**Background**

A farm-machinery brand wants a battery-powered spraying drone. It sells through dealers to growers and contractors who treat fields too wet, steep or small for a tractor. Two people take the drone out in a van, refill and recharge it at the field's edge, and repair it there. Downtime during a short spraying window costs them more than spare parts.

**Goals**

- Carry 20 litres (20 kg) of spray liquid.
- Deliver at least 14 litres a minute.
- Give 1,040 N of lift at full thrust, for gusts and braking.
- Fly 0.12 hours on one battery at a mean draw of 6.3 kW.
- Let one person change the battery and lift out the tank by hand, without tools.

**Constraints**

- Volume: 20,000 a year.
- Mass: 32 kg ready to fly, without liquid.
- Size: at most 3 × 3 m with the rotors turning. It folds without tools onto 1.1 × 0.9 m of van floor, under a shelf 780 mm high.
- Supply: 52.2 V nominal, to suit the brand's chargers.
- Environment: crop chemicals, sun, dust and daily hosing down; IP66.
- Landing: 2 g with a full tank, on two legs first.
- It must sense the ground and obstacles ahead and behind, also in spray mist.
- Cost: €4,000 ex works with one battery, for a shop price near €9,500.
- The maker is a metal-casting and plastics-moulding firm with its own assembly line. Its filled plastics tend to sink or leave voids in sections much over 4.5 mm. It neither lays up fibre nor winds motors.

---

## What the machine has to lift

Empty mass plus liquid is 32 + 20 = 52 kg, or 510 N. The 1,040 N asked for is about twice that. In a 2 g landing on two legs, each leg takes 510 N.

## How many rotors fit in 3 m

| Layout at the 3 m limit | Largest rotor | Disc area | Verdict |
|---|---|---|---|
| Four single rotors | about 1.48 m | 6.9 m² | chosen |
| Six single rotors | about 0.98 m | 4.5 m² | about 23% more ideal hover power, two more arms to fold |
| Four coaxial pairs | about 1.48 m | 6.9 m² | four more motors, over 1 kg each, on the same area |

I stop at 1,270 mm, because a larger rotor needs a longer arm and loads its hinge more. In hover each rotor lifts 128 N. Ideal power is 128^1.5 / √(2 × 1.225 × 1.267) = 820 W, or 3.3 kW for four, which leaves 3.0 kW of the 6.3 kW for losses. At full thrust each rotor gives 260 N.

## Folding four arms past a tank

The tank sits near the middle, its contents centred about 80 mm behind it, so emptying it shifts the balance by only a few centimetres. The battery stands in front of it. The arms fold back and forward along both sides. If all hinges stood at one height, the folded arms would collide. I slope the frame by 13° and set the front hinges 125 mm above the rear ones, so the rear rotors pass under the front arms.

Folded, the machine takes about 0.95 × 0.75 m. The front radar's tip is its highest point, at 744 mm.

## A frame of two castings and three beams

One casting for the whole centre would need a die over half a metre long. Instead, two end castings carry the hinges and house the electronics. Two extruded side beams, 507 mm long, join them, and a middle beam ties these together.

The cost aim decides the corners: one hinge bracket and one arm root serve all four, half of them upside down. Each die then makes 80,000 pieces a year.

## The arm and its latch

The rotor is 620 mm from the hinge's stop face, so full thrust bends the joint with 260 × 0.62 = 161 N m. The tube is 42 mm outside with a 2 mm wall. Where it leaves the root it bears 260 × 495 / 2,400 mm³ = 54 MPa. Carbon fibre keeps it light and stiff. A plain round tube can be bought cut and drilled.

An over-centre cam presses the stop faces together with 2.5 kN. That resists 2.5 kN × 27 mm = 68 N m; the rest passes through the 10 mm pin and its fork, so the pin's holes are reamed. Whether pin, fork and bracket bear this, also in fatigue, must be worked out before release.

## Blades that the moulding shop can make

Eight blades per machine make 160,000 a year. Laid-up carbon would be lighter, but it misses the cost aim and the maker's trade. I mould them in glass-filled nylon.

The section must be up to 11 mm thick for torsional stiffness. So a spar is moulded first and the skin over it, in layers of about 3.4, 4.3 and 3.4 mm at the thickest point. The spar reaches back to where the section is only 4.5 mm thick, which at the root is 74% of the chord. If it ended at 66% everywhere, the skin just behind it would be up to about 6 mm thick.

A blade weighs about 0.24 kg. At an estimated 2,550 rpm for full thrust it pulls 0.24 × 0.28 × 267² = 4.8 kN on its pivot, an 8 mm shoulder screw held in two clamp plates. The blades fold about these pivots.

## What turns, and with what torque

- **Rotors:** hovering takes an estimated 8 to 9 N m against 9 rated. Full thrust takes about 8.5 × 260/128 = 17 N m against 19 peak. The motor drives directly; at 59 rpm/V it reaches 3,080 rpm unloaded. Two 6002 bearings carry the rotor, and the lower one takes its thrust.
- **Spray discs:** 8 L/min at 2,900 rpm needs 0.133 kg/s × 0.034 m × 10.3 m/s = 0.047 N m, just the rated torque.
- **Pumps:** 8 L/min at 1.2 bar is 16 W of hydraulic power. The motor gives 0.055 N m at 8,000 rpm, or 46 W.
- **Camera tilt:** bought as a unit, 0.03 N m rated.
- **Arms and latches:** moved by hand.

## Getting liquid into the downwash

A boom with nozzles would be one more thing to fold and break. Spinning discs under the two rear motors put the spray straight into the downwash. Drop size follows disc speed, without changing nozzles.

Each pump drives its impeller by magnets through a closed wall, so no shaft seal meets the chemicals.

## Materials and processes

| Pieces | Material | Process |
|---|---|---|
| End frames, brackets, arm roots, motor mounts, leg sockets, controller cases | aluminium A380 | die-cast with draft; only seats, mating faces and holes machined |
| Side and middle beams, battery guides | aluminium 6061-T6 | extruded, sawn, drilled |
| Skids; crossbars | aluminium 6061-T6 | tube, bent; tube, sawn |
| Blades, guards, clips, stalks, hangers | PA6-GF30 | injection-moulded |
| Nose and tail covers, radomes | ASA, for sun | injection-moulded |
| Pump casing, cups, impellers, nozzles, discs | PP-GF30, for chemicals | injection-moulded |
| Tank | HDPE | blow-moulded, holes drilled |
| Battery case | PC-ABS | injection-moulded |
| Latch levers | stainless steel 420 | metal injection moulded, hardened, ground |
| Gaskets, grommets, liners | EPDM | pressed or cut |

The rotor motors' wound stators and magnet rings, the pump and disc motors, arm tubes, radar modules, cameras, valves, flow meter, load cells and cells are bought.

## Power, leads and hoses

Fourteen cells of 15.5 Ah give 52.2 × 15.5 = 809 Wh. Four rotors at 88 A peak draw about 350 A, so fuse, plug and socket are rated at 400 A.

Leads run inside the arm tubes to a controller near each motor. A loose spiral in the tube gives the slack for folding, and rubber lines both edges at the hinge. The spray hose goes the same way in the rear arms. For hosing down, the four boards in the bays are potted, and controllers and battery have gaskets.

Inside the battery, the two sense leads, the button lead and the signal lead must each get a plug that fits only its own socket; the model doesn't show these plugs yet. With shared plug sizes the two sense leads could be swapped in assembly, and so could the other two.

## Building and servicing it

1. Join the beams, add skids and battery guides, then the end frames, crossbars, rear radar and arm clips.
2. Fit plug, flow meter and boards.
3. Pin on the finished arms, then fit latches and propellers.
4. Close nose and tail.
5. Lower in the tank with its pumps, then the battery.

The tank rests on four load cells by rubber sockets that snap over balls. It lifts out once two hose couplings and two pump plugs are parted. The battery slides up after two catches are turned. A blade is changed from above with one screw.

## Check against the brief

| Target | Verdict |
|---|---|
| 20 litres | met on paper: by the model's sizes the tank's body holds about 16 litres and its sump about 8; volume to be measured |
| 14 L/min | to be tested; 16 L/min on paper, but only with coarse drops. At 12,000 rpm the rated torque allows at most 1.9 L/min a disc |
| 1,040 N lift | to be tested with a charged battery; torque suffices on paper, but 17 N m × 267 rad/s = 4.5 kW at each shaft is nearly all of the motor's 4.6 kW peak, before losses. Missed near an empty one: at 42 V the motor turns at most 42 × 59 = 2,480 rpm, short of the estimated 2,550. The motors must be wound for more rpm/V, with more peak power and rated torque; at 42 V they then draw 4 × 4.5 kW / 42 V = 429 A before losses, so the controllers and the whole path from the cells, with switch, fuse, plug, socket, terminals and leads, must bear more too |
| 0.12 h at 6.3 kW | to be tested; 809 / 6,300 = 0.128 h on paper, with hardly any reserve for landing. With a full tank the four shafts alone take about 4 × 8.5 N m × 187 rad/s = 6.4 kW, so the mean stays at 6.3 kW only if the tank empties on the way. Larger cells must cover the extra draw of a machine over 32 kg and add a landing reserve, both to be worked out; this adds mass. The flight controller must land by itself when only that reserve is left |
| Battery and tank out by hand | met by layout: catches, couplings and plugs need no tool; the pull of the tank's four rubber sockets is to be tested |
| 32 kg | missed: the pieces add up to an estimated 36 kg. Full thrust is then 1.9 times the weight, and with a full tank hovering draws about 12% more power and may need slightly more than the motors' rated torque. Magnesium castings, dearer and quicker to corrode, would save only a third of an estimated 9 kg, or 3 kg, and the other changes named here and below add mass: may the machine weigh more? |
| 3 × 3 m | met: about 2.7 × 2.6 m |
| Folded 1.1 × 0.9 m, 780 mm high | met: about 0.95 × 0.75 m, 744 mm |
| 52.2 V | met: 14 cells × 3.73 V |
| IP66 | to be tested |
| Crop chemicals and sun | to be tested: solvents can crack the battery case's PC-ABS, and oils swell EPDM; where they do, the material must change |
| 2 g landing | to be tested; at the estimated 56 kg a front leg bends with about 550 N × 82 mm / 703 mm³ = 64 MPa where it enters its socket, against a yield of about 276 |
| Sensing the ground, ahead and behind | radars at both ends, the rear one hung under the frame to see the ground too; all three to be tested in mist |
| 20,000 a year | to be worked out: cycle times, and how soon the shared dies wear out at 80,000 shots a year |
| €4,000 | not costed yet, which must be done before release; shared corner castings, moulded blades and bought round tubes serve it, but the changes named above and below make the machine dearer |

Weak spots, and what must change:

- **Rear frame:** in full yaw it bears an estimated 150 MPa against a yield of 160. Its open underside makes room for the spray board. An aluminium plate screwed on below the board must close it into a box, thick enough to bring the calculated stress well under yield despite drain holes and cut-outs for the legs and the rear radar's lead. The tail cover must make room for it, and it adds mass.
- **Blades:** in moist glass-filled nylon, flutter is estimated at 2,650 rpm, close above the 2,550 needed. Flutter and root bending need a whirl test. Before that, a stiffer plastic that takes up less water must raise the flutter speed well above 2,600 rpm, where the controllers must cap the rotors. Which plastic is to be worked out, with its strength and mass. The skin is still up to about 4.5 mm thick just behind the spar, and about 5.1 mm just beyond its outer end, so the first shots are cut open at both places. The model that follows has none of the changes that this list and the table still call for; those to the blades' plastic, rear frame, battery and motors hold up its release.
- **Front frame:** the corners beside its hinges freeze last; the first castings are X-rayed.

design.py (build123d, millimetres) builds the pieces and their assembly, and ends with product, the parts list, where each made piece names the folder of its shop programs. Its other words: bodies: what moves as one, the first standing still; joins: how the copies of a body hold; joints: a tree, each at 0 in the pose drawn; stops: copies that meet at the end of a range; cables: drawn only; order: each copy with the way it comes from, and how far; show: about six seconds of the product at work; bends: pressed aside as the other moves; carries: the load of its use; yearly: how many are made in a year; spec: the ratings, loads, sizes and flows of such a product; drives: what moves each axis; tools: tool points with their payload; balances: it walks, flies, swims or balances. Part 1 of 5:

FILE: design.py
"""Spraying quadcopter, 20 litres. The nose points to +y, the aircraft's right is +x."""
import math
from collections import namedtuple
from functools import cache

from build123d import *


DRAFT = 1.5
SHELL_WALL, CAST_WALL, GUARD_WALL = 2.5, 3, 2.2
INSIDE_R = 1.2  # where the walls of a moulding meet
PCB = 1.6
X, Y, Z = Vector(1, 0, 0), Vector(0, 1, 0), Vector(0, 0, 1)

# Threads: pitch, clearance hole, button head (d, h, key), cap head (d, h, key), lock nut (flats, hexagon, height)
PITCH = {3: 0.5, 4: 0.7, 5: 0.8, 6: 1, 8: 1.25, 20: 2.5}
CLEAR = {3: 3.4, 4: 4.5, 5: 5.5, 6: 6.6, 8: 9}
BUTTON = {3: (5.7, 1.65, 2), 4: (7.6, 2.2, 2.5), 5: (9.5, 2.75, 3), 6: (10.5, 3.3, 4), 8: (14, 4.4, 5)}
CAP_HEAD = {3: (5.5, 3, 2.5), 4: (7, 4, 3), 5: (8.5, 5, 4), 6: (10, 6, 5)}
NUT = {3: (5.5, 2.4, 4), 4: (7, 3.2, 5), 5: (8, 4.7, 6.2), 6: (10, 5.2, 7), 8: (13, 6.8, 9.2)}
TAPPING_PILOT = 2.3

# Centre frame. Stations run along the sloping side beams.
SLOPE, BEAM_Z = 13, 440
BEAM_X, BEAM_W, BEAM_H, BEAM_WALL, BEAM_PORT = 144, 22, 50, 2.2, 17.5
BEAM_REAR, BEAM_FRONT = -232, 275
BEAM_SEAT = 6.2  # the cast frames' wall where the beams are screwed on
BEAM_IN, BEAM_OUT = BEAM_X - BEAM_W / 2, BEAM_X + BEAM_W / 2
MIDDLE_AT, MIDDLE_W, MIDDLE_H, MIDDLE_PORT = 88, 20, 30, 8
NOSE_AT, TAIL_AT = (0, 255, 559), (0, -240, 346)
BAY_DEPTH, BAY_FRONT, TAIL_REAR = 85, 175, -60
HARNESS_PORT, LEAD_PORT, PORT_D, HINGE_PAD = (117, -12), (88, 0), 20, 4  # a port's x, and its height over the beams' middle
LEG_NOTCH = [(-15, -1), (20, -1), (19, 8.5, 2), (12, 8.5, 2), (8.5, 26.5, 5.5), (-3.9, 26.5, 5.5), (-4.5, 4.5, 3), (-12, 4.5, 3)]  # round a leg socket's tab, rib and sleeve
NOTCH_PAD_AT, NOTCH_PAD, NOTCH_PAD_TAPER = (171, -17), (18, 6), 5  # behind a leg notch: x and height over the beams' middle; half width and thickness
NOSE_CORNER, NOSE_CORNER_PAD, NOSE_CORNER_R = ((160, 0, 0), -63, -2), (50, 3), 2.5  # the front frame's facet between beam and hinge; its pad's half width and thickness
NOSE_HINGE_PAD, NOSE_BEAM_PAD = (-7, 30), 28  # the hinge pad's middle and half width, and the beam pad's half width: both run into that corner
TAIL_CORNER, CORNER_PAD, CORNER_R, TAIL_PAD_HALF = ((165, 24, 0), 65, 2), 2, 2, 50  # the rear frame's facet between beam and hinge; its pad and the hinge's span their whole walls
TAIL_RIB = [(30, -1), (2, -1), (0, 48, 12), (-14, 61, 12), (-70, 50), (-70, 95), (30, 95)]  # y and z of a knee, arched over the leads
TAIL_RIB_X, TAIL_RIB_TIP, TAIL_RIB_DRAFT, TAIL_RIB_ROOT = 8.3, 2.4, 1.1, 0.8  # one on each side of a beam's screws
DRAIN_AT, DRAIN_D = (104, 90), 6
SERVICE_WINDOW = (96, 44, -42)  # width, height, level
KEY_WAY_D, KEY_WAY_LENGTH = 11.5, 36
DECK = [(42, -29), (48, -2), (157, -2), (205, 24), (186, 100), (177, 120), (165, 120), (128, 204), (0, 222)]

# Arms: side, root, heading, rise, fold side, cant of the hinge, lean of the motor, fold angle, rotor angle, blade lag
Arm = namedtuple("Arm", "name root heading rise hand cant lean fold rotor lag")
FRONT_ROOT, REAR_ROOT = (200, 315, 519), (206, -279, 394)
FRONT_SWEEP, REAR_SWEEP, DIHEDRAL, CANT = 34, 38.5, 6, 3.5
FRONT_LEAN, REAR_LEAN, FRONT_FOLD, REAR_FOLD = 6.5, 3.5, 124.4, 128.8
ARMS = [Arm("front right", FRONT_ROOT, FRONT_SWEEP, -DIHEDRAL, -1, CANT, FRONT_LEAN, FRONT_FOLD, -54, 0),
        Arm("front left", (-FRONT_ROOT[0], *FRONT_ROOT[1:]), 180 - FRONT_SWEEP, -DIHEDRAL, 1, CANT, FRONT_LEAN, FRONT_FOLD, -18, 3),
        Arm("rear left", (-REAR_ROOT[0], *REAR_ROOT[1:]), 180 + REAR_SWEEP, DIHEDRAL, -1, -CANT, REAR_LEAN, REAR_FOLD, 80.5, -5.5),
        Arm("rear right", REAR_ROOT, -REAR_SWEEP, DIHEDRAL, 1, -CANT, REAR_LEAN, REAR_FOLD, 80, -2)]
ARM_LENGTH, TUBE_D, TUBE_WALL, TUBE_SEAT = 620, 42, 2, 42.2
TUBE_START, TUBE_END = 62, -36  # from the root's face, and from the motor's axis
SLEEVE_R, ROOT_LENGTH, ROOT_BOLT, MOUNT_BOLT, BOLT_SEAT = 24.5, 125, 80, -55, 27.5  # the tube's screws end flush with its bore

# Arm hinge and its cam latch, from the middle of the stop face; the arm folds toward +y
HINGE_AT, HINGE_D, BUSH_D, KNUCKLE_R = (12, 40), 10, 12, 11
KNUCKLE, FORK_IN, FORK_OUT = 21.9, 23, 28  # half heights
BRACKET_DEPTH, BRACKET_FLOOR, BRACKET_HALF, BRACKET_SCREW, CABLE_BORE = 24, 5, 29, 16, 25
DOWEL_Y, DOWEL, DOWEL_SLOT = 19.5, (4, 10), (5, 4.05)  # one dowel places the bracket, the other clocks it in a slot
LATCH_PIN, CAM_AT = (-6, -36), (55.47, -36)
LATCH_SPRING = (5.3, 11, 5.7)  # four conical washers, 6.2 high when free, press the cam on with 2.5 kN
LUG_X, LUG_THICK, LUG_HALF, LUG_TIP, LUG_FOOT, LUG_SLOT = 42, 10, 18.5, -42, -25.5, 6
WEAR_SHEET, WEAR_HALF, WEAR_EDGE, WEAR_BEND, WEAR_LIP, WEAR_SCREW = 1, 18, -27, -38.5, (3.2, 12), (-32, 14.2)  # the lip's length and angle
CAM_R, CAM_THROW, CHEEK, LEVER_HALF, LEVER_BACK, LEVER_LENGTH = 9.5, (-3, -0.5), (5.8, 10.8), 8.3, (-6.7, -4.7), 95  # the throw lies 9 degrees past centre when shut
SENSOR_X, SENSOR, SENSOR_ANGLE, KEEPER_AT, KEEPER_SHEET = 104, (6.5, 6), 16, (119, -28), 0.5
BARREL_D, BARREL_PLAY, BARREL_HALF, BARREL_HOLE, BARREL_FLAT, LATCH_NUT = 12, 0.06, 11, 5.3, (4, 11.4), (10, 20)  # the flat's place and width
LATCH_EAR, EAR_TIP = (3.6, 9.6), 5

# Motor, from the tube's axis
MOUNT_HALF, MOUNT_TOP, MOUNT_BOTTOM, MOUNT_END = 35, 28, -26, -88
MOTOR_PCD, CLAMP_PCD = 66, 36
STATOR_D, STATOR_H, STATOR_BORE, STATOR_Z, SLOTS, POLES, AIR_GAP = 100, 28, 64, 46, 36, 42, 0.6
BEARING = (15, 32, 9)  # 6002
BEARING_Z, BEARING_SEAT = (37, 65), 31.98
BASE_FLANGE, BASE_VENT_R = (38, 41, 49.5), 42
BELL_D, BELL_BORE, BELL_Z = 113, 108, (45, 79)
FAN_D, FAN_VANES, FAN_SCREW_R, SPOKE_TOP, HUB_TOP = 150, 24, 42, 84, 91
STOCK = 0.5  # left on cast faces that are machined

# Rotor. Blade rows: station from the pivot, leading edge, trailing edge, thickness, pitch, height
ROTOR_D, PIVOT_R, ROOT_R, ROOT_H, CLAMP_H, WASHER_H, PIVOT_D = 1270, 42, 18, 12, 5, 1, 12
BLADE = [(9, 13, -13, 11, 0, 0), (32, 15, -15, 11, 0, 0), (58, 20, -24, 10.5, 6, 0), (90, 25, -41, 10, 11, 1), (130, 27, -50, 9.5, 12, 1),
         (200, 27, -49, 9, 11, 1), (300, 24, -44, 8, 9.5, 1), (400, 21, -38, 6.6, 8, 1), (490, 17, -31, 5, 7, 1),
         (550, 14, -26, 3.6, 6, 1), (578, 9, -24, 2.8, 6, 1), (ROTOR_D / 2 - PIVOT_R, -2, -22, 1.8, 6, 1)]  # 12% thick, for stiffness in torsion
CAMBER, TRAILING_EDGE = 0.04, 0.8
SPAR_END, SPAR_SECTION, SPAR_EYE, SPAR_PIP = 485, (0.38, (0.06, 0.66), 1.2), (14.5, 4.4), 3  # a blade's first shot: its shares of thickness and chord, its rear edge
SPAR_REACH = (8, 0.027)  # where a blade is thicker than this, its spar reaches further back, by this share of the chord per millimetre
CLAMP_GAP, CLAMP_BOSS, NUT_BOSS = 14.3, 1.2, (15.5, 4.5)  # the pivot's sleeve fills the gap, so that its screw is drawn up solid
SHOULDER, DRAG_RING, DRAG_GROOVE = (8, 25, 11), (24, 2.5), 1.7  # the screw's shoulder and thread; a ring, squeezed by a fifth, gives the blade its friction

# Motor guard and speed controller. A facet is a point, and the azimuth and elevation of its outward normal.
GUARD = [(0, 48), (52, 42, 6), (71, 6, 40), (68, -24, 20), (22, -48, 20), (0, -50)]
GUARD_EAR = [((-45, 0, 0), 180, 0), ((30, 0, 0), 0, 0), ((-20, 69, 0), 86, 0), ((-32, 58, 0), 140, 0), ((0, 60, 17), 90, 82), ((0, 60, -19), 90, -70)]
GUARD_X, GUARD_EDGE, GUARD_MOUTH, GUARD_MOUTH_Z, GUARD_SCREW, GUARD_VENT = 17, -34, 52, 36, 18, (-8, 40, 27)
ESC_AT, ESC_L, ESC_W, ESC_FLOOR, ESC_RIM, ESC_TOP = -168, 154, 72, 26, 40, 58
ESC_SCREW, ESC_INLET, ESC_FINS, FIN_PITCH, ESC_PANEL = (70, 29.5), -59, 12, 9, (7, 44, 0.5)
ESC_BOARD, ESC_BOARD_AT, ESC_BOARD_HOLES, ESC_BOARD_NOTCH = (128, 64), (0, 0, 31), (118, 54), (-47, 12)  # the notch's end and half width
PHASE_PITCH, PHASE_Z, PHASE_D, PHASE_NOTCH = 8, 35, 4.4, (26, 31)  # the notch's width and floor
GASKET_THICK, GASKET_GAP = 1.5, 1.2
POWER_DIVE, SIGNAL_DIVE, POWER_PAIR, SIGNAL_PAIR = [(-47, 41.6), (-66, 8)], [(-49, 49), (-69, 12)], 3.3, (-1.6, 2.4)  # x and z of the leads through the inlet

# Atomizer, from the motor's axis
NOZZLE_X, NECK_R, BARREL_R, STALK_BOTTOM, NOZZLE_TOP, INLET_Z, DISC_Z, DISC_D = -34, 13, 24, -195, -200, -206.5, -233, 68
STALK = [((0, 0, -66), 90, 80), ((15, 0, -72), 8, -6), ((6, 0, -160), 8, -45), ((-15, 0, -70), 172, 29), ((-59, 0, -150), 150, -8),
         ((0, 0, -178), 90, -82), ((0, 18, 0), 90, 0)]
STALK_HEAD = [((0, 0, 22), 90, 88.5), ((0, 0, -32), 90, -87), ((15, 0, 0), 3, 0), ((-17, 0, 0), 177, 0), ((0, 18, 0), 90, 0)]
STALK_BOLTS, STALK_SCREWS = [(5, 13), (-8, -20)], [(-5, -90), (-28, -120), (-6, -149)]
STALK_GROOVE = [(-9, -80), (-19, -110), (-16, -138)]
VALVE_AT, VALVE_LEAN, VALVE_NECK, HOSE_D, HOSE_BORE, HOSE_DROP_X = (20, 0, -118), 5, 16, 11, 8, 24
GUARD_PORTS = [(0, 2 * NECK_R + 0.6), (HOSE_DROP_X, HOSE_D + 3)]  # stalk and hose at the rear, cooling air at the front
MOTOR_PORT = 28.2  # in the stalk's floor
INLET_RISE, SPIGOT = 38, (8.8, 9.8, 14)  # every hose is stretched over a spigot: its diameter, barb and length

# Landing gear: station and rake of the front and rear legs
LEGS = [(247, 25), (-186, -35)]
GEAR_D, GEAR_WALL, GEAR_BEND, SPLAY, TAB_THICK, TAB_DROP, SOCKET_LENGTH, SOCKET_BOLT, TAB_BOLT = 24, 2, 48, 8, 6, 70, 48, 30, 11
NUT_PLATE = (36, 20, 8)
KNEES = (350, 262)
SKID = [(207, 400, -25.4), (203, 215, 104), (200, -165, 107), (197, -335, -23.4)]
BAR_D, BAR_WALL, BAR_DROP, BAR_HALF = 18, 1.5, 148, 164
TEE_SCREWS, TEE_FLANGE, TEE_BOLT, TEE_SEAT = [(-23, 16.5), (-18.5, -16.5)], 4, -38, 12.5
TIE_DROPS = (82, 215)
COMPASS_DROP = 270  # down the right front leg, far from the heavy currents
HANGER_DROP, HANGER_THICK, REAR_RADAR_X = 62, 4, -62

# Clips for the folded arms: stations, half spacing of their bolts
CLIPS, CLIP_BOLT, CLIP_FOOT, CLIP_HIGH, CLIP_R, CLIP_HALF = (58, -88), 15.5, 4, 24, 24.5, 12
CLIP_WEB, CLIP_FLANGE = 3, (3.1, 10)  # the flange's thickness and half width

# Radars and covers
RADOME_R, RADOME_Z, RADOME_BAND, RADAR_STUB, RADAR_SCREW_R, STUB_SCREW_R = 45, (14, 117), 7, (26, -25), 34, 17
RADAR_AT, RTK_AT = (0, 110, 68), (142, 60, 73)
NOSE_SKIN = [((0, -2, 0), -90, 12), ((157, -2, 0), -62, 10), ((206, 25, 0), 14, 12), ((187, 100, 0), 24, 12), ((0, 235, 0), 82, 28),
             ((192, 45, 34), 8, 64), ((0, 15, 72), 90, 85), ((0, 175, 58), 90, 55), ((150, 160, 28), 45, 55), ((0, 11, 60), -90, 50), ((0, 0, -30), 0, -90)]
ARCH = [(-124, -5), (124, -5), (122, 30, 8), (96, 47, 8), (-96, 47, 8), (-122, 30, 8)]
ARCH_FRAME = [(151, -2), (149, 29, 6), (119, 56, 6)]
NOSE_GATE = (132, -2.5, 0)  # a flat for the gate at the foot of the arch, clear of the deck
NOSE_SCREWS, NOSE_HOLE = [(164, 102), (108, 190)], 4  # the holes' play takes up the scatter of the shell's shrinkage
COVER_REAR, CHIN, BELLY = 123, ((0, 192, -84), 90, -55), ((0, 143, -103), 90, -87)
COVER_SKIN = [((187, 100, 0), 24, -12), ((0, 235, 0), 82, -14), CHIN, BELLY, ((165, 123, -62), 20, -52), ((0, 90, 0), -90, 0), ((0, 0, 30), 0, 90)]
LAMP_AT, LAMP, EYE_AT, COVER_SCREW, AERIAL_X = (96, 202, -26), (52, 26, 12), (36, 212, -26), (62, -56), 52
TAIL_SKIN = [((0, 0, 91), -90, 75), ((0, -76, 30), -90, 0), ((0, -76, 58), -90, 42), ((0, 0, -6), -90, -88), ((135, 0, 0), 0, 0), ((0, 30, 0), 90, 0)]
POD_SKIN = [((0, 0, 95), -90, 76), ((0, -84, 30), -90, 0), ((0, -84, 63), -90, 48), ((0, 0, -11), -90, -88), ((186, 0, 0), -2, 0), ((186, -62, 0), -50, 0),
            ((112, -84, 0), -115, 0), ((90, -70, 0), -165, 0), ((112, -60, 81), -145, 66), ((112, -60, -9), -170, -70), ((0, 35, 0), 90, 0)]
GIMBAL_SHEET, GIMBAL_WIDE, GIMBAL_X, GIMBAL_LEG, GIMBAL_FOOT, GIMBAL_BOLT, GIMBAL_SCREW, GIMBAL_DROP, STEREO_SCREW = 2, 26, -32, 48, 22, 14, 7, 34, 36
POD_NOTCH, TAIL_SCREW, BEACON_Y, ROOF_SCREW = (166, 12), (126, 16), -44, 82
TAIL_RECESS, TAIL_GAP = [(80, 2), (58, -30, 4)], [(42, 2), (30, -22, 4)]
TAIL_ROOF, LAMP_PORT_Y, SMALL_PORT_D = (0, 5, 86), -47.5, 15

# Tank
TANK_AT, TANK_WALL, TANK_R, TANK_BLEND, OUTLET_Y, OUTLET_D, SUMP_Z = (0, 0, 286), 2.5, 12, 2, 23, 20, 6
TANK_HALF, TANK_FLUTES, FLUTE_R, FLUTE_DEPTH = 178, (-158, -186), 14, 1.2
TANK_SKIN = [((0, 0, 366), 0, 88), ((0, -140, 362), -86, 63), ((0, -254, 303), -88, 16), ((70, -251.5, 303), -82, 16), ((0, -264, 234), -88, 0), ((70, -261.5, 234), -82, 0),
             ((0, -263, 196), -88, -37), ((TANK_HALF, 0, 0), 0, 0), ((TANK_HALF, 0, 330), 0, 48), ((176, -145, 330), -29, 46),
             ((0, 63, 0), 88, 0), ((0, 63, 344), 88, 48), ((TANK_HALF, 50, 0), 45, 0), ((174, -222, 190), -35, -38)]
SUMP_SKIN = [((0, 0, 270), 0, 90), ((0, 56, 0), 88, 0), ((119, 0, 154), 0, -2), ((115, 0, 50), 0, -28), ((0, -182, 164), -88, -12),
             ((0, -168, 100), -88, -52), ((0, 0, SUMP_Z), 0, -88.5)]
FILLER_AT, FILLER_LEAN, FILLER_D, CAP_D, CAP_SKIRT = (0, -171, 386), 15, 120, 146, -14
CAP_RIBS, CAP_TAB = (36, 45), 141
NECK_LEAD, NECK_STARTS, NECK_THREAD_Z, NECK_THREAD_HALF = 32, 4, -6.3, 40
CELL_STATIONS, CELL_D, CELL_H, POST_H, TANK_BOSS_H = (30, -140), 24, 29, 28, 5  # load cells
BALL_STUD, CUSHION, TANK_BOSS_D = (8, 9), (14, 15, 3), 18  # the ball and its height; the rubber socket's diameter, height and flange
PUMP_DROP, VOLUTE, PUMP_FLANGE, PUMP_SCREW, PUMP_OUTLET, PUMP_END = 37, (23, 38, 22), 27, 21, (27.5, -45, 12.5), 118
SUMP_FLANGE, SUMP_SCREWS, SUMP_INSERT, SUMP_RING, STRAINER_FOOT = (37, 45, 10), (26, 34), (4, 5, 8), (26, 2), (23, 1.5)

# Battery
BATTERY_AT, BATTERY_SIZE, RUNNER_X, GUIDE_LENGTH, GUIDE_PORT, GUIDE_BOLT = (0, 163, 582), (224, 120, 172), 120, 137, 128, 11
POUCH, POUCH_PITCH, POUCHES, TAB_Y, TAB_H = (12.5, 100, 155), 14.5, 14, 25, 8
CELL_PAD, END_PAD, SIDE_PAD, TOP_PAD = (145, 94, 3), (145, 94, 10), (196, 145, 8), (196, 8, 4)  # foam, squeezed by about a third
CELL_TOP = SHELL_WALL - BATTERY_SIZE[2] + POUCH[2]
HOLDER, HOLDER_Z, HOLDER_POSTS = (217.6, 113.6, 2), CELL_TOP + 2.7, (202, 96)
PACK_FLANGE, PACK_RIM, PACK_GASKET, PACK_GAP = [(122, -65, 8), (122, 65, 8), (52, 65, 3), (52, 95, 8)], 3, 2, 1.4
LID_H, LID_WALL, LID_SCREWS, HANDLE_SCREW, BUTTON_AT = 30, 2, [(116, -42), (116, 42), (47, 80)], 48, (54, -44)
WELL, WELL_FINS, SWITCH_PAD, SWITCH_H = (22, 48), 6, (28, 90, 2), 2.3  # the lid dips to the main switch: half width and front end
SOCKET_Y, SOCKET_SCREW, PLUG_SCREW, PLUG_H, SOCKET_BODY, GUIDE_PIN = 76, 35, 30, 13, (30, 9), (25, 5, 20)

# Boards: size, spacing of the holes
POWER_BOARD, POWER_HOLES, AVIONICS_BOARD, RADIO_BOARD, STACK_HOLES, STACK_AT = (180, 110), (164, 94), (126, 76), (96, 76), (84, 60), (0, 88, -75)
STANDOFF, BOBBIN, BOARD_CORNER = 30, (8, 10), 2
SPRAY_BOARD, SPRAY_HOLES, SPRAY_AT = (156, 54), (140, 44), (0, -24, 6)
BATTERY_BOARD, BATTERY_HOLES, BATTERY_BOARD_Z = (184, 100), (174, 90), 3
POTTING, POTTING_PORT = (1.2, 2.2, 3.4), 9  # beyond a board's edge, under and over it; where a socket stands through
SMALL_STUD, LARGE_STUD = (9, 6), (16, 12)  # screw terminals, M5 180 A and M8 350 A: side and height
FUSE_PORTS, POST_SLOT, POST_PITCH = ("cells +", "fuse"), (14, 3), 7  # a fuse post stands on two blades

# Where the leads meet each board; those of the left side are mirrored
POWER_PORTS = {"battery": (12, -45), "bar": (12, -19), "data": (56, -48), "front +": (72, -36), "front -": (72, -20), "rear +": (72, -2), "rear -": (72, 14), "trunk": (76, 32), "lamp": (40, 48), "avionics": (15, 46)}
AVIONICS_PORTS = {"arm": (56, -22), "trunk": (56, 0), "supply": (55, 18), "barometer": (18, -26)}  # at the right the radio and power boards, at the left spray board and compass
RADIO_PORTS = {"satellite": (26, -32), "aerial": (23, 7), "side": (40, 12), "eye": (31, 29), "stereo": (-5, 29), "gimbal": (-18.5, 29), "radar": (9, 29)}
SPRAY_PORTS = {"trunk": (69, 8), "pump": (56, 17), "front cell": (45, 17), "rear cell": (34, 17), "sensor": (22, 17), "arm": (70, -9), "atomizer": (56, -17), "valve": (44, -18), "lamp": (0, -9)}
ESC_PORTS = {"+": (-21, -7), "-": (-21, 7), "signal": (-32, -14), "latch": (-41, -14), "U": (0, 1.5), "V": (24, 1.5), "W": (48, 1.5)}
BATTERY_PORTS = {"cells +": (-78, -25), "fuse": (-78, 26), "cells -": (78, -25), "out -": (-33, 32), "sense": (-54, 43), "button": (36, -43), "data": (33, 14)}


# ---------------------------------------------------------------- places

def at(frame, x=0, y=0, z=0):
    return (frame * Pos(x, y, z)).position


def way(frame, direction):
    return at(frame, *direction) - frame.position


def polar(r, angle):
    return r * math.cos(math.radians(angle)), r * math.sin(math.radians(angle))


def normal(azimuth, elevation):
    level, up = polar(1, elevation)
    return Vector(*polar(level, azimuth), up)


def seat(point, outward):
    """The place of a screw head or nut that bears at point."""
    return Plane(point, z_dir=outward).location


def spots(seats, z=None):
    """Where these seats lie, or the points in line with them at the level z."""
    return [s.position if z is None else Vector(s.position.X, s.position.Y, z) for s in seats]


def corners(w, h):
    return [(i * w / 2, j * h / 2) for i in (1, -1) for j in (1, -1)]


def each(frames, places):
    return [frame * place for frame in frames for place in places]


def within(frame, places):
    return [frame.inverse() * place for place in places]


SIDES, FLIP, HALF_TURN = (1, -1), Rot(X=180), [Rot(Z=0), Rot(Z=180)]
BEAM = Pos(Z=BEAM_Z) * Rot(X=SLOPE)
NOSE, TAIL, TANK, BATTERY = Pos(NOSE_AT), Pos(TAIL_AT), Pos(TANK_AT), Pos(BATTERY_AT)
LEVEL = [Pos(a.root) * Rot(Z=a.heading) * Rot(Y=-a.rise) for a in ARMS]
UPRIGHT = [f * Rot(X=a.hand * a.cant) for f, a in zip(LEVEL, ARMS)]
HINGE = [f * Rot(X=90 - 90 * a.hand) for f, a in zip(UPRIGHT, ARMS)]
PIN = [f * Pos(HINGE_AT[0], a.hand * HINGE_AT[1]) for f, a in zip(UPRIGHT, ARMS)]
MOTOR = [f * Pos(X=ARM_LENGTH) * Rot(X=-a.hand * a.lean) for f, a in zip(LEVEL, ARMS)]
TUBE = [f * Rot(X=90 - 90 * a.hand) for f, a in zip(MOTOR, ARMS)]
ESC = [f * Pos(X=ESC_AT) * Rot(X=-90) for f in TUBE]
PANEL_PLACE = Pos(0.4 - ESC_L / 2, 0, ESC_TOP - 7) * Rot(Y=-30) * Pos(X=8)
ROTOR = [f * Rot(Z=a.rotor) for f, a in zip(MOTOR, ARMS)]
BLADE_Z = HUB_TOP + CLAMP_H + WASHER_H + ROOT_H / 2
CLAMP_TOP = HUB_TOP + 2 * CLAMP_H + CLAMP_GAP
PIVOT = each(ROTOR, [turn * Pos(PIVOT_R, 0, BLADE_Z) for turn in HALF_TURN])
BLADES = [p * Rot(Z=ARMS[k // 2].lag * SIDES[k % 2]) for k, p in enumerate(PIVOT)]
SPRAY = MOTOR[2:]
NOZZLE = each(SPRAY, [Pos(X=NOZZLE_X)])
VALVE = Pos(VALVE_AT) * Rot(Y=VALVE_LEAN)

STANCE = [Pos(at(BEAM, y=station)) * Rot(X=rake) for station, rake in LEGS]
TAB_X = BEAM_OUT + TAB_THICK / 2
SOCKETS = each(STANCE, [turn * Pos(X=TAB_X) for turn in HALF_TURN])
LEG = Pos(Z=-TAB_DROP) * Rot(Y=-SPLAY)
COMPASS = SOCKETS[0] * LEG * Pos(Z=-COMPASS_DROP)
TEE_AT = at(Pos(X=TAB_X) * LEG, z=-BAR_DROP)
TEES = each(STANCE, [turn * Pos(TEE_AT) * Rot(X=90) for turn in HALF_TURN])
BARS = each(STANCE, [Pos(Z=TEE_AT.Z)])
RADARS = [NOSE * Pos(RADAR_AT), BARS[1] * Plane((REAR_RADAR_X, 0, -HANGER_DROP), x_dir=Y, z_dir=X).location]
HANGERS = [RADARS[1] * Pos(Z=-HANGER_THICK / 2), RADARS[1] * Pos(Z=RADOME_Z[1] + HANGER_THICK / 2)]
FOLDED = [f * Pos(*HINGE_AT) * Rot(Z=a.fold) * Pos(*HINGE_AT).inverse() for f, a in zip(HINGE, ARMS)]
CLIP_LEAN = math.degrees(math.asin(way(FOLDED[0], X).Z))
CLIP = [Pos(at(BEAM, y=CLIPS[k // 2])) * Rot(X=-CLIP_LEAN) * HALF_TURN[a.root[0] < 0] * Pos(X=BEAM_OUT) * Rot(X=90) for k, a in enumerate(ARMS)]
JAW = [Plane.XY.intersect(Axis((c.inverse() * f).position, way(c.inverse() * f, X))) for c, f in zip(CLIP, FOLDED)]

FILLER = Pos(FILLER_AT) * Rot(X=FILLER_LEAN)
PUMP = TANK * Pos(0, OUTLET_Y, SUMP_Z - PUMP_DROP)
PUMPS = [PUMP * Rot(Y=90 * s) for s in SIDES]
CELL_FEET = [BEAM * Pos(s * BEAM_X, station, BEAM_H / 2) for station in CELL_STATIONS for s in SIDES]
CELLS = [foot * Pos(Z=POST_H * (k < 2)) for k, foot in enumerate(CELL_FEET)]
METER = BEAM * Pos(0, BEAM_REAR, 8) * Rot(X=-90)
GUIDES = each([BATTERY * Pos(Z=-PACK_RIM)], HALF_TURN)
POUCH_X = [(k - (POUCHES - 1) / 2) * POUCH_PITCH for k in range(POUCHES)]
STACK = [NOSE * Pos(STACK_AT) * Pos(Z=k * (STANDOFF + PCB)) for k in range(3)]
SPRAY_PLACE = TAIL * Pos(SPRAY_AT)
BMS_PLACE = BATTERY * Pos(Z=BATTERY_BOARD_Z)
CHIN_FACE, BELLY_FACE, ARCH_FACE = (Plane(p, x_dir=X, z_dir=normal(az, el)).location for p, az, el in (CHIN, BELLY, NOSE_SKIN[0]))
GIMBAL = NOSE * BELLY_FACE * Pos(Z=GIMBAL_DROP) * Rot(Y=90)
BEACON = Plane(TAIL_SKIN[0][0], x_dir=X, z_dir=normal(*TAIL_SKIN[0][1:])).location * Pos(Y=BEACON_Y)
TAIL_RIM = Pos(TAIL_SKIN[0][0]) * Rot(X=SLOPE)
LAMP_PORT = Pos(TAIL_ROOF) * Rot(X=SLOPE) * Pos(Y=LAMP_PORT_Y)
FRONT_PORTS = [BEAM * seat((s * HARNESS_PORT[0], BEAM_FRONT, HARNESS_PORT[1]), -Y) for s in SIDES]
HOSE_PORTS = [METER * Pos(s * PUMP_OUTLET[0]) for s in SIDES]
REAR_PORTS = [BEAM * seat((s * x, BEAM_REAR, n), Y) for x, n in (HARNESS_PORT, LEAD_PORT) for s in SIDES]

# Screw seats
BEAM_SCREWS = [BEAM * seat((s * BEAM_X, end + out * BEAM_SEAT, n * BEAM_PORT), Y * out) for end, out in ((BEAM_FRONT, 1), (BEAM_REAR, -1)) for s in SIDES for n in SIDES]
MIDDLE_SCREWS = [BEAM * seat((s * (BEAM_IN + BEAM_WALL), MIDDLE_AT, n * MIDDLE_PORT), X * s) for s in SIDES for n in SIDES]
TAB_SEATS = [seat((TAB_THICK / 2, n * TAB_BOLT, 0), X) for n in SIDES]
LEG_SEAT = LEG * seat((GEAR_D / 2 + 4.5, 0, -SOCKET_BOLT), X)
CLIP_SEATS = [seat((CLIP_FOOT, 0, n * CLIP_BOLT), X) for n in SIDES]
GUIDE_SCREWS = [seat((s * BEAM_OUT, BATTERY_AT[1] + n * GUIDE_BOLT, BEAM_Z + BATTERY_AT[1] * math.tan(math.radians(SLOPE))), X * s) for s in SIDES for n in SIDES]
BRACKET_SEATS = [seat((BRACKET_FLOOR - BRACKET_DEPTH, *c), X) for c in corners(2 * BRACKET_SCREW, 2 * BRACKET_SCREW)]
DOWEL_SEATS = [seat((-BRACKET_DEPTH, s * DOWEL_Y, 0), X) for s in SIDES]
ROOT_SEATS, MOUNT_SEATS = ([seat((x, 0, s * BOLT_SEAT), Z * s) for s in SIDES] for x in (ROOT_BOLT, MOUNT_BOLT))
WEAR_SEATS = [seat((LUG_X + WEAR_SHEET, WEAR_SCREW[0], s * WEAR_SCREW[1]), X) for s in SIDES]
SENSOR_SEAT, KEEPER = Rot(X=90 - SENSOR_ANGLE) * Pos(SENSOR_X, 0, SLEEVE_R + 0.6), Pos(*KEEPER_AT) * Rot(X=90)
MOTOR_SEATS = [seat((*polar(MOTOR_PCD / 2, 45 + 90 * k), MOUNT_TOP - 4), -Z) for k in range(4)]
CLAMP_SEATS = [Pos(*polar(CLAMP_PCD / 2, 45 + 90 * k), CLAMP_TOP) for k in range(4)]
FAN_SEATS = [Pos(*polar(FAN_SCREW_R, 90 + 120 * k), SPOKE_TOP + 3) for k in range(3)]
GUARD_SEATS = [seat((n * GUARD_SCREW, s * (MOUNT_HALF + GUARD_WALL), 0), Y * s) for s in SIDES for n in SIDES]
ESC_CORNERS = corners(2 * ESC_SCREW[0], 2 * ESC_SCREW[1])
ESC_COVER_SEATS = [Pos(*c, ESC_RIM + 2) for c in ESC_CORNERS]
SADDLE_SEATS = [seat((*c, -4), -Z) for c in ESC_CORNERS]
ESC_BOARD_SEATS = [Pos(ESC_BOARD_AT) * Pos(*c, PCB) for c in corners(*ESC_BOARD_HOLES)]
STALK_BOLT_SEATS, STALK_NUT_SEATS = ([seat((x, s * (MOUNT_HALF - (abs(z) - 3.8) * math.tan(math.radians(1))), z), Y * s) for x, z in STALK_BOLTS] for s in SIDES)
RADAR_SEATS = [seat((*polar(RADAR_SCREW_R, 30 + 120 * k), 0), -Z) for k in range(3)]
STUB_SEATS = [seat((*polar(STUB_SCREW_R, 45 + 90 * k), RADAR_STUB[1]), -Z) for k in range(4)]
NOSE_SEATS = [Pos(s * x, y, SHELL_WALL) for x, y in NOSE_SCREWS for s in SIDES]
COVER_SEATS = [seat((s * COVER_SCREW[0], BAY_FRONT + (COVER_SCREW[1] + 7) * math.tan(math.radians(DRAFT)) + SHELL_WALL, COVER_SCREW[1]), Y) for s in SIDES]
TAIL_SEATS = [seat((s * TAIL_SCREW[0], TAIL_REAR + (TAIL_SCREW[1] - 7) * math.tan(math.radians(DRAFT)) - SHELL_WALL, TAIL_SCREW[1]), -Y) for s in SIDES]
ROOF_SEATS = [BEACON * Pos(s * ROOF_SCREW) for s in SIDES]
PLUG_PLACE, SOCKET_PLACE = Pos(0, BATTERY_AT[1] + SOCKET_Y, NOSE_AT[2]), BATTERY * Pos(Y=SOCKET_Y)
PLUG_SEATS = [PLUG_PLACE * seat((s * PLUG_SCREW, 0, -CAST_WALL), -Z) for s in SIDES]
SOCKET_SEATS = [seat((s * SOCKET_SCREW, SOCKET_Y, -PACK_RIM), -Z) for s in SIDES]
METER_SEATS = [METER * seat((s * 12, 14, -CAST_WALL), -Z) for s in SIDES]
LID_SEATS = [Pos(s * x, y, PACK_GAP + SHELL_WALL) for x, y in LID_SCREWS for s in SIDES]


# ---------------------------------------------------------------- features

CUT = Mode.SUBTRACT
Hole = namedtuple("Hole", "at along d depth kind", defaults=[""])  # kind: "tap" or "ream"


def outline(points, r=0):
    """A flat face through points (x, y), or (x, y, corner radius)."""
    clockwise = sum(a[0] * b[1] - a[1] * b[0] for a, b in zip(points, [*points[1:], points[0]])) < 0
    with BuildSketch(mode=Mode.PRIVATE) as sketch:
        Polygon(*[p[:2] for p in points[::-1 if clockwise else 1]], align=None)
        for p in points:
            if radius := p[2] if len(p) > 2 else r:
                fillet(sketch.vertices().sort_by_distance((*p[:2], 0))[0], radius)
    return sketch.face()


def oblong(x0, x1, y0, y1, r=0):
    return outline([(x0, y0), (x1, y0), (x1, y1), (x0, y1)], r)


def disc(d, x=0, y=0):
    return Face(Wire.make_circle(d / 2, Plane((x, y, 0))))


def both_sides(points):
    """The whole outline from its right half."""
    return points + [(-p[0], *p[1:]) for p in reversed(points) if p[0]]


def prism(face, height, plane=Plane.XY, draft=0.0):
    """A face drawn up from the plane, or down if height is negative; it narrows by the draft."""
    solid = Solid.extrude_taper(face, Z * abs(height), draft) if draft else Solid.extrude(face, Z * abs(height))
    return Plane(plane).location * (solid.mirror(Plane.XY) if height < 0 else solid) if isinstance(plane, Location) else prism(face, height, plane.location, draft)


def pad(face, height, plane=Plane.XY, draft=0.0, mode=Mode.ADD):
    """Extrudes; a pair of heights goes both ways from a parting plane."""
    add([prism(face, h, plane, draft) for h in (height if isinstance(height, tuple) else (height,))], mode=mode)


def spun(profile, place=Pos(), angle=360):
    return place * Solid.revolve(Plane.XZ * (profile if isinstance(profile, Face) else outline(profile)), angle, Axis.Z)


def turned(profile, place=Pos(), mode=Mode.ADD):
    """Revolves a profile of (radius, z) about the place's z axis."""
    add(spun(profile, place), mode=mode)


def cone(start, along, d, length, draft=0.0):
    plane, tip = Plane(start, z_dir=along), d / 2 - length * math.tan(math.radians(draft))
    return Solid.make_cone(d / 2, tip, length, plane) if draft else Solid.make_cylinder(d / 2, length, plane)


def boss(start, along, d, length, draft=0.0, mode=Mode.ADD):
    """A round boss; a list of starts or of directions gives a pattern."""
    starts, ways = (v if isinstance(v, list) else [v] for v in (start, along))
    add([cone(p, w, d, length, draft) for p in starts for w in ways], mode=mode)


def bore(start, along, d, length, draft=0.0):
    boss(start, along, d, length, draft, CUT)


def under(seats, d, depth, kind="", gap=0.0):
    """The holes below screw seats, beginning gap under each."""
    return [Hole(at(s, z=-gap), way(s, -Z), d, depth, kind) for s in seats]


def drill(holes):
    """Drilled, reamed and tapped holes, each with the drill's point; a tap drill goes two pitches further."""
    tools = []
    for h in holes:
        r = h.d / 2
        core, deep = (r - PITCH[h.d] / 2, h.depth + 2 * PITCH[h.d]) if h.kind == "tap" else (r, h.depth)
        steps = [(r, h.depth), (core, h.depth)] if h.kind == "tap" else []
        tools.append(spun([(0, 0), (r, 0), *steps, (core, deep), (0, deep + 0.6 * core)], seat(h.at, h.along)))
    add(tools, mode=CUT)


def faceted(facets, r, inset=0.0, about=Plane.YZ):
    """A body bounded by facets and their mirror images, all edges rounded to r; inset moves its whole skin inward."""
    core = Solid.make_box(1600, 1600, 1600, Plane((-800, -800, -800)))
    for point, *angles in facets:
        point, out = Vector(point), normal(*angles) if len(angles) == 2 else angles[0]
        pairs = [(point, out)]
        if about and abs(out.dot(about.z_dir)) > 1e-6:
            pairs.append(tuple(v - about.z_dir * 2 * v.dot(about.z_dir) for v in (point, out)))
        for p, n in pairs:
            core = core.split(Plane(p - n * r, z_dir=n), Keep.BOTTOM)
    return core.offset_3d([], r - inset, kind=Kind.ARC).solid()


def blended(body, others, r):
    """Joins the others to a body and rounds the seams."""
    whole = body.fuse(*others)
    return whole.fillet(r, new_edges(body, *others, combined=whole))


def pocketed(body, pockets, bevel):
    """Cuts pockets into a body and bevels their mouths. On a shell's inner skin this fills the corners at their roots."""
    whole = body.cut(*pockets)
    return whole.chamfer(bevel, None, new_edges(body, *pockets, combined=whole)) if bevel else whole


def rounded_end(solid, toward, r):
    """Rounds the rim of the face that lies furthest this way."""
    return solid.fillet(r, solid.faces().sort_by(Axis((0, 0, 0), toward))[-1].edges()) if r else solid


def edges_at(part, z):
    """The edges that lie wholly at this level."""
    return part.edges().filter_by(lambda e: all(abs((e @ u).Z - z) < 0.001 for u in (0, 0.5, 1)))


def well(place, d, inset, wall=SHELL_WALL, depth=80):
    """The room of a screw well over a seat; inset grows it by its wall."""
    return cone(at(place, z=-inset), way(place, Z), d + 2 * inset * min(1, 2 / wall), depth, -1)


def ring(inside, outside, z0, z1):
    return [(inside / 2, z0), (outside / 2, z0), (outside / 2, z1), (inside / 2, z1)]


def strip(a, b, width):
    """The outline of a rib from a to b."""
    side = (Vector(b) - Vector(a)).normalized().cross(Z) * width / 2
    return outline([tuple(p)[:2] for p in (Vector(a) + side, Vector(b) + side, Vector(b) - side, Vector(a) - side)])


def level(z):
    return Plane.XY.offset(z)


ALONG_X = Rot(Y=90)


# ---------------------------------------------------------------- centre frame

def box_section(w, h, port, port_d, web=False):
    """An extruded box with a screw port in each narrow wall; a web bears the cross bolts."""
    a, b, r = w / 2 - BEAM_WALL, h / 2 - BEAM_WALL, port_d / 2 + 2.3
    half = [(r, -port + r, r - 0.5), (r, -b, 0.8), (a, -b, 0.8), (a, b, 0.8), (r, b, 0.8), (r, port - r, r - 0.5)]
    with BuildSketch() as section:
        RectangleRounded(w, h, 3)
        add(outline(both_sides(half)), mode=CUT)
        if web:
            Rectangle(w - BEAM_WALL, BEAM_WALL)
        with Locations((0, port), (0, -port)):
            Circle(port_d / 2, mode=CUT)
    return section.face()


def side_beam_holes():
    frame = BEAM * Pos(X=BEAM_X)
    through = [(each(SOCKETS[::2], TAB_SEATS), 6, TAB_THICK), (each(CLIP[::3], CLIP_SEATS), 5, CLIP_FOOT), (GUIDE_SCREWS[:2], 5, 0)]
    middle = within(frame, MIDDLE_SCREWS[:2])
    return [*(h for seats, m, gap in through for h in under(within(frame, seats), CLEAR[m], BEAM_W + 1, gap=gap)),
            *under(middle, 9, BEAM_WALL + 0.5, gap=BEAM_WALL - BEAM_W), *under(each(middle, [Pos(Z=-BEAM_WALL) * FLIP]), CLEAR[5], BEAM_WALL + 0.5),  # the heads pass the outer wall
            *under(within(frame, CELL_FEET[::2]), CLEAR[5], BEAM_H + 1),
            *under(within(frame, BEAM_SCREWS[:2] + BEAM_SCREWS[4:6]), 6, 16, "tap", BEAM_SEAT)]


def make_right_beam():
    with BuildPart() as part:
        pad(box_section(BEAM_W, BEAM_H, BEAM_PORT, 5, web=True), BEAM_FRONT - BEAM_REAR, Plane.XZ.offset(-BEAM_FRONT))
        drill(side_beam_holes())
    return part.part


def make_left_beam():
    with BuildPart() as part:
        mirror(make_right_beam(), Plane.YZ)
    return part.part


def middle_beam_holes():
    return under(within(BEAM * Pos(Y=MIDDLE_AT), MIDDLE_SCREWS), 5, 16, "tap", BEAM_WALL)


def make_middle_beam():
    with BuildPart() as part:
        pad(box_section(MIDDLE_W, MIDDLE_H, MIDDLE_PORT, 4.2), 2 * BEAM_IN, Plane.YZ.offset(-BEAM_IN))
        drill(middle_beam_holes())
    return part.part


def hinge_pad(frame, k):
    f = frame.inverse() * HINGE[k]
    return at(f, -BRACKET_DEPTH), way(f, X)


def wall_pad(place, half, thick):
    """A thickening behind a cast wall, its flanks sloped; the place's x points out of the wall."""
    return prism(outline([(-1, -half - thick), (-1, half + thick), (-CAST_WALL - thick, half), (-CAST_WALL - thick, -half)]), 200, place * Pos(Z=-100))


def beam_pads(frame, end, half=24):
    return [wall_pad(frame.inverse() * BEAM * Pos(s * (BEAM_IN - 1 + half), end) * Rot(Z=-math.copysign(90, end)), half, BEAM_SEAT - CAST_WALL) for s in SIDES]


def hinge_holes(frame, arms):
    hinges = within(frame, [HINGE[k] for k in arms])
    return [*under(each(hinges, [seat((-BRACKET_DEPTH, 0, 0), X)]), CABLE_BORE, 8), *under(each(hinges, BRACKET_SEATS), 5, 9, "tap", BRACKET_FLOOR),
            *under(each(hinges, DOWEL_SEATS), DOWEL[0], 9, "ream")]


@cache
def front_bay(inset=0.0):
    beam = NOSE.inverse() * BEAM
    return faceted([((0, 0, -BAY_DEPTH), 0, -90), (at(beam, y=BEAM_FRONT), way(beam, -Y)), NOSE_CORNER, hinge_pad(NOSE, 0),
                    ((0, BAY_FRONT, 0), 90, -DRAFT), ((0, 0, 30), 0, 90)], 5, inset)


def front_frame_holes():
    return [*hinge_holes(NOSE, (0, 1)), *under(NOSE_SEATS, 3, 5, "tap", SHELL_WALL), *under(COVER_SEATS, 4, 9, "tap", SHELL_WALL),
            *under(within(NOSE, each(BEAM_SCREWS[:4], [Pos(Z=-BEAM_SEAT) * FLIP])), CLEAR[6], BEAM_SEAT + 1),
            *under(within(NOSE, FRONT_PORTS), PORT_D, 4),
            *under([Pos(STACK_AT) * Pos(*c) for c in corners(*POWER_HOLES) + corners(*STACK_HOLES)], 3, 7, "tap")]


def key_ways():
    """Where the key's ways to the beam screws begin. They meet the hinge walls too steeply for a drill, and are cast."""
    return [at(s, z=84) - Y * 20 for s in within(NOSE, BEAM_SCREWS[:4])]


def nose_knee():
    """The right hinge's pad and the beam's seat, joined round the corner between them."""
    (corner, azimuth, elevation), (middle, half) = NOSE_CORNER, NOSE_HINGE_PAD
    hinge = NOSE.inverse() * LEVEL[0] * Pos(-BRACKET_DEPTH, middle)
    corner_pad = wall_pad(Pos(corner) * Rot(Z=azimuth) * Rot(Y=-elevation), *NOSE_CORNER_PAD)
    knee = wall_pad(hinge, half, HINGE_PAD).fuse(corner_pad, beam_pads(NOSE, BEAM_FRONT, NOSE_BEAM_PAD)[0])
    face = knee.faces().sort_by_distance(at(hinge, -CAST_WALL - HINGE_PAD))[0]
    return knee.fillet(NOSE_CORNER_R, face.edges().filter_by(lambda e: abs((e % 0).Z) > 0.9).sort_by(Axis.Y)[:2])


def make_front_frame(as_cast=False):
    """Carries the front hinges, and is the bay of the main boards."""
    with BuildPart() as part:
        add(front_bay())
        split(bisect_by=Plane.XY, keep=Keep.BOTTOM)
        pad(outline(both_sides(DECK), 3), -CAST_WALL)
        pads = [nose_knee(), nose_knee().mirror(Plane.YZ)]
        pads += [wall_pad(Pos(s * COVER_SCREW[0], BAY_FRONT) * Rot(Z=90) * Rot(Y=DRAFT), 4, 3) for s in SIDES]
        add(front_bay(CAST_WALL).cut(*pads), mode=CUT)
        boss([at(Pos(STACK_AT), *c) for c in corners(*POWER_HOLES) + corners(*STACK_HOLES)], -Z, 6.5, 8, -2)
        bore(spots(within(NOSE, PLUG_SEATS)), Z, CLEAR[4], CAST_WALL)
        bore([(s * DRAIN_AT[0], DRAIN_AT[1], -BAY_DEPTH) for s in SIDES], Z, DRAIN_D, CAST_WALL, 2)
        w, h, z = SERVICE_WINDOW
        pad(oblong(-w / 2, w / 2, z - h / 2, z + h / 2, 8), 10, Plane.XZ.offset(-BAY_FRONT), 2, CUT)
        bore(key_ways(), Y, KEY_WAY_D, KEY_WAY_LENGTH, -1)
        if not as_cast:
            drill(front_frame_holes())
    return part.part


@cache
def rear_bay(inset=0.0):
    beam = TAIL.inverse() * BEAM
    return faceted([(TAIL_ROOF, -90, 90 - SLOPE), (at(beam, y=BEAM_REAR), way(beam, Y)), TAIL_CORNER, hinge_pad(TAIL, 3),
                    ((0, TAIL_REAR, 0), -90, DRAFT), ((0, 0, -30), 0, -90)], 5, inset)

def rear_frame_holes():
    return [*hinge_holes(TAIL, (2, 3)), *under(TAIL_SEATS, 4, 9, "tap", SHELL_WALL), *under([LAMP_PORT], SMALL_PORT_D, 4), *under(ROOF_SEATS, 3, 6.5, "tap", SHELL_WALL),
            *[Hole(at(s, z=84), way(s, -Z), 10, 24) for s in within(TAIL, BEAM_SCREWS[4:] + METER_SEATS)],  # for the driver
            *under(within(TAIL, each(METER_SEATS, [Pos(Z=-CAST_WALL) * FLIP])), CLEAR[4], 4), *under(within(TAIL, each(BEAM_SCREWS[4:], [Pos(Z=-BEAM_SEAT) * FLIP])), CLEAR[6], BEAM_SEAT + 1),
            *under(within(TAIL, HOSE_PORTS), SMALL_PORT_D, 4), *under(within(TAIL, REAR_PORTS), PORT_D, 4),
            *under([Pos(SPRAY_AT) * Pos(*c, PCB + STANDOFF) * FLIP for c in corners(*SPRAY_HOLES)], 3, 7, "tap")]


def tail_rib(x):
    """Ties a side beam's seat to the roof and the rear wall."""
    blade = prism(oblong(x - TAIL_RIB_TIP / 2, x + TAIL_RIB_TIP / 2, -80, 40), 100, draft=-TAIL_RIB_DRAFT)
    return blade & prism(outline(TAIL_RIB), 20, Plane.YZ.offset(x - 10))


def rear_room():
    """The inside of the rear frame, less its ribs, pads and posts."""
    corner, azimuth, elevation = TAIL_CORNER
    corner_pad = wall_pad(Pos(corner) * Rot(Z=azimuth) * Rot(Y=-elevation), TAIL_PAD_HALF, CORNER_PAD)
    pads = [wall_pad(f * Pos(X=-BRACKET_DEPTH), TAIL_PAD_HALF, HINGE_PAD) for f in within(TAIL, LEVEL[2:])] + [corner_pad, corner_pad.mirror(Plane.YZ)]
    pads += [wall_pad(Pos(s * TAIL_SCREW[0], TAIL_REAR) * Rot(Z=-90) * Rot(Y=-DRAFT), 4, 3) for s in SIDES]
    pads += [wall_pad(TAIL.inverse() * BEAM * Pos(s * NOTCH_PAD_AT[0], BEAM_REAR, NOTCH_PAD_AT[1]) * Rot(Z=90) * Rot(Y=NOTCH_PAD_TAPER), *NOTCH_PAD) for s in SIDES]
    pads += [cone(at(Pos(SPRAY_AT), *c, PCB + STANDOFF), Z, 6, 48, -1.2) for c in corners(*SPRAY_HOLES)]
    ribs = [tail_rib(s * BEAM_X + n * TAIL_RIB_X) for s in SIDES for n in SIDES]
    room = pocketed(rear_bay(CAST_WALL).cut(*beam_pads(TAIL, BEAM_REAR)), ribs, TAIL_RIB_ROOT).cut(*pads)
    left, *_, right = room.edges().filter_by(lambda e: abs((e % 0).Z) > 0.9).sort_by(Axis.X)
    return room.fillet(CORNER_R, [left, right])


def leg_notches():
    return [prism(outline([(s * (TAB_X + x), *rest) for x, *rest in LEG_NOTCH]), -35, Plane.XZ) for s in SIDES]


def make_rear_frame(as_cast=False):
    """Carries the rear hinges, and roofs the spray board."""
    with BuildPart() as part:
        add(rear_bay())
        split(bisect_by=Plane.XY)
        boss([at(s, z=-SHELL_WALL) for s in ROOF_SEATS], way(BEACON, -Z), 8, 2.5, -25)
        add(rear_room(), mode=CUT)
        add(leg_notches(), mode=CUT)
        if not as_cast:
            drill(rear_frame_holes())
    return part.part


def grommet(hole):
    r, z = hole / 2, -CAST_WALL
    with BuildPart() as part:
        turned([(r - 2, 1.5), (r + 1, 1.5), (r + 2, 0), (r, 0), (r, z), (r + 1, z), (r - 0.5, z - 1.5), (r - 2, z - 1.5)])
    return part.part


def clip_holes():
    return under(CLIP_SEATS, CLEAR[5], CLIP_FOOT + 2, gap=-1)


def arm_clip(jaw, web, brace, as_cast):
    thick, half = CLIP_FLANGE
    outside, inside = (Face(outline(web).outer_wire().offset_2d(d)) for d in (thick / 2, half * math.tan(math.radians(DRAFT)) - thick / 2))
    with BuildPart() as part:
        pad(outside, (half, -half), draft=DRAFT)
        for s in SIDES:
            pad(inside, s * (CLIP_WEB / 2 - half), level(s * half), DRAFT, CUT)
        pad(oblong(0, CLIP_FOOT + 0.1, -CLIP_HIGH, CLIP_HIGH), (22, -22), draft=0.65)
        pad(strip(*brace, 3), (6, -6), draft=DRAFT)
        pad(disc(2 * CLIP_R + 8, jaw.X, jaw.Y), (CLIP_HALF, -CLIP_HALF), draft=1)
        fillet([e for s in SIDES for e in edges_at(part, s * CLIP_WEB / 2)], INSIDE_R)
        bore(jaw, [Z, -Z], 2 * CLIP_R, CLIP_HALF, -0.75)
        pad(outline([(jaw.X, jaw.Y), (jaw.X + 25, jaw.Y - 55), (jaw.X + 60, jaw.Y), (jaw.X + 25, jaw.Y + 55)]), (20, -20), mode=CUT)
        if not as_cast:
            drill(clip_holes())
    return part.part


def make_front_clip(as_cast=False):
    x, y, _ = JAW[0]
    web = [(2, -20), (x - 2, y - 28), (x - 2, y + 28), (24, y + 28), (22, 50), (2, 20)]
    return arm_clip(JAW[0], web, (web[4], (x - 26, y - 10)), as_cast)


def make_rear_clip(as_cast=False):
    x, y, _ = JAW[3]
    web = [(2, 20), (2, -20), (40, y - 10), (x - 6, y - 27), (x - 6, y + 27), (58, y + 24)]
    return arm_clip(JAW[3], web, ((2, 8), web[2]), as_cast)


def liner_section():
    """A rubber C whose lips close a little behind the tube."""
    with BuildSketch() as section:
        Circle(CLIP_R)
        Circle(TUBE_D / 2 + 0.1, mode=CUT)
        Polygon((0, 0), (25, -55), (60, 0), (25, 55), align=None, mode=CUT)
    return section.face()


def make_clip_liner():
    with BuildPart() as part:
        pad(liner_section(), 2 * CLIP_HALF, level(-CLIP_HALF))
    return part.part


# ---------------------------------------------------------------- landing gear

def leg_socket_holes():
    return [*under([LEG * seat((0, 0, -SOCKET_LENGTH), -Z)], GEAR_D + 0.2, 39), *under([LEG_SEAT], CLEAR[5], 34), *under(TAB_SEATS, CLEAR[6], TAB_THICK + 1)]


def make_leg_socket(as_cast=False):
    r, t, tab = GEAR_D / 2, TAB_THICK / 2, outline(both_sides([(13, -TAB_DROP - 2), (20, -12), (20, 10, 6)]))
    with BuildPart() as part:
        pad(tab, 2, Plane.YZ.offset(-1))
        for s in SIDES:
            pad(tab, s * (t - 1), Plane.YZ.offset(s), SPLAY + 2)
        pad(oblong(-3.5, 3.5, -TAB_DROP - 1, 8), 18, Plane.YZ, 1)  # the rib bears a sideways landing
        pad(outline([(t + 1, 10), (20, 10), (20, -TAB_DROP - 2), (15.4, -TAB_DROP - 2), (17.6, -45), (17.6, -6)]), (5, -5), Plane.XZ, mode=CUT)
        turned([(0, 1), (r + 3.5, 0, 2), (r + 3.5, -SOCKET_LENGTH), (0, -SOCKET_LENGTH)], LEG)
        boss(at(LEG, z=-SOCKET_BOLT), [way(LEG, X * s) for s in SIDES], 12, r + 4.5, 2)
        turned([(0, -3), (2, -3), (r - 1, -9), (r - 0.3, -SOCKET_LENGTH + 1), (r + 0.8, -SOCKET_LENGTH), (0, -SOCKET_LENGTH)], LEG, CUT)
        if not as_cast:
            drill(leg_socket_holes())
    return part.part


def nut_plate_holes():
    return [Hole(Vector(s * TAB_BOLT, 0), Z, 6, NUT_PLATE[2] + 2, "tap") for s in SIDES]
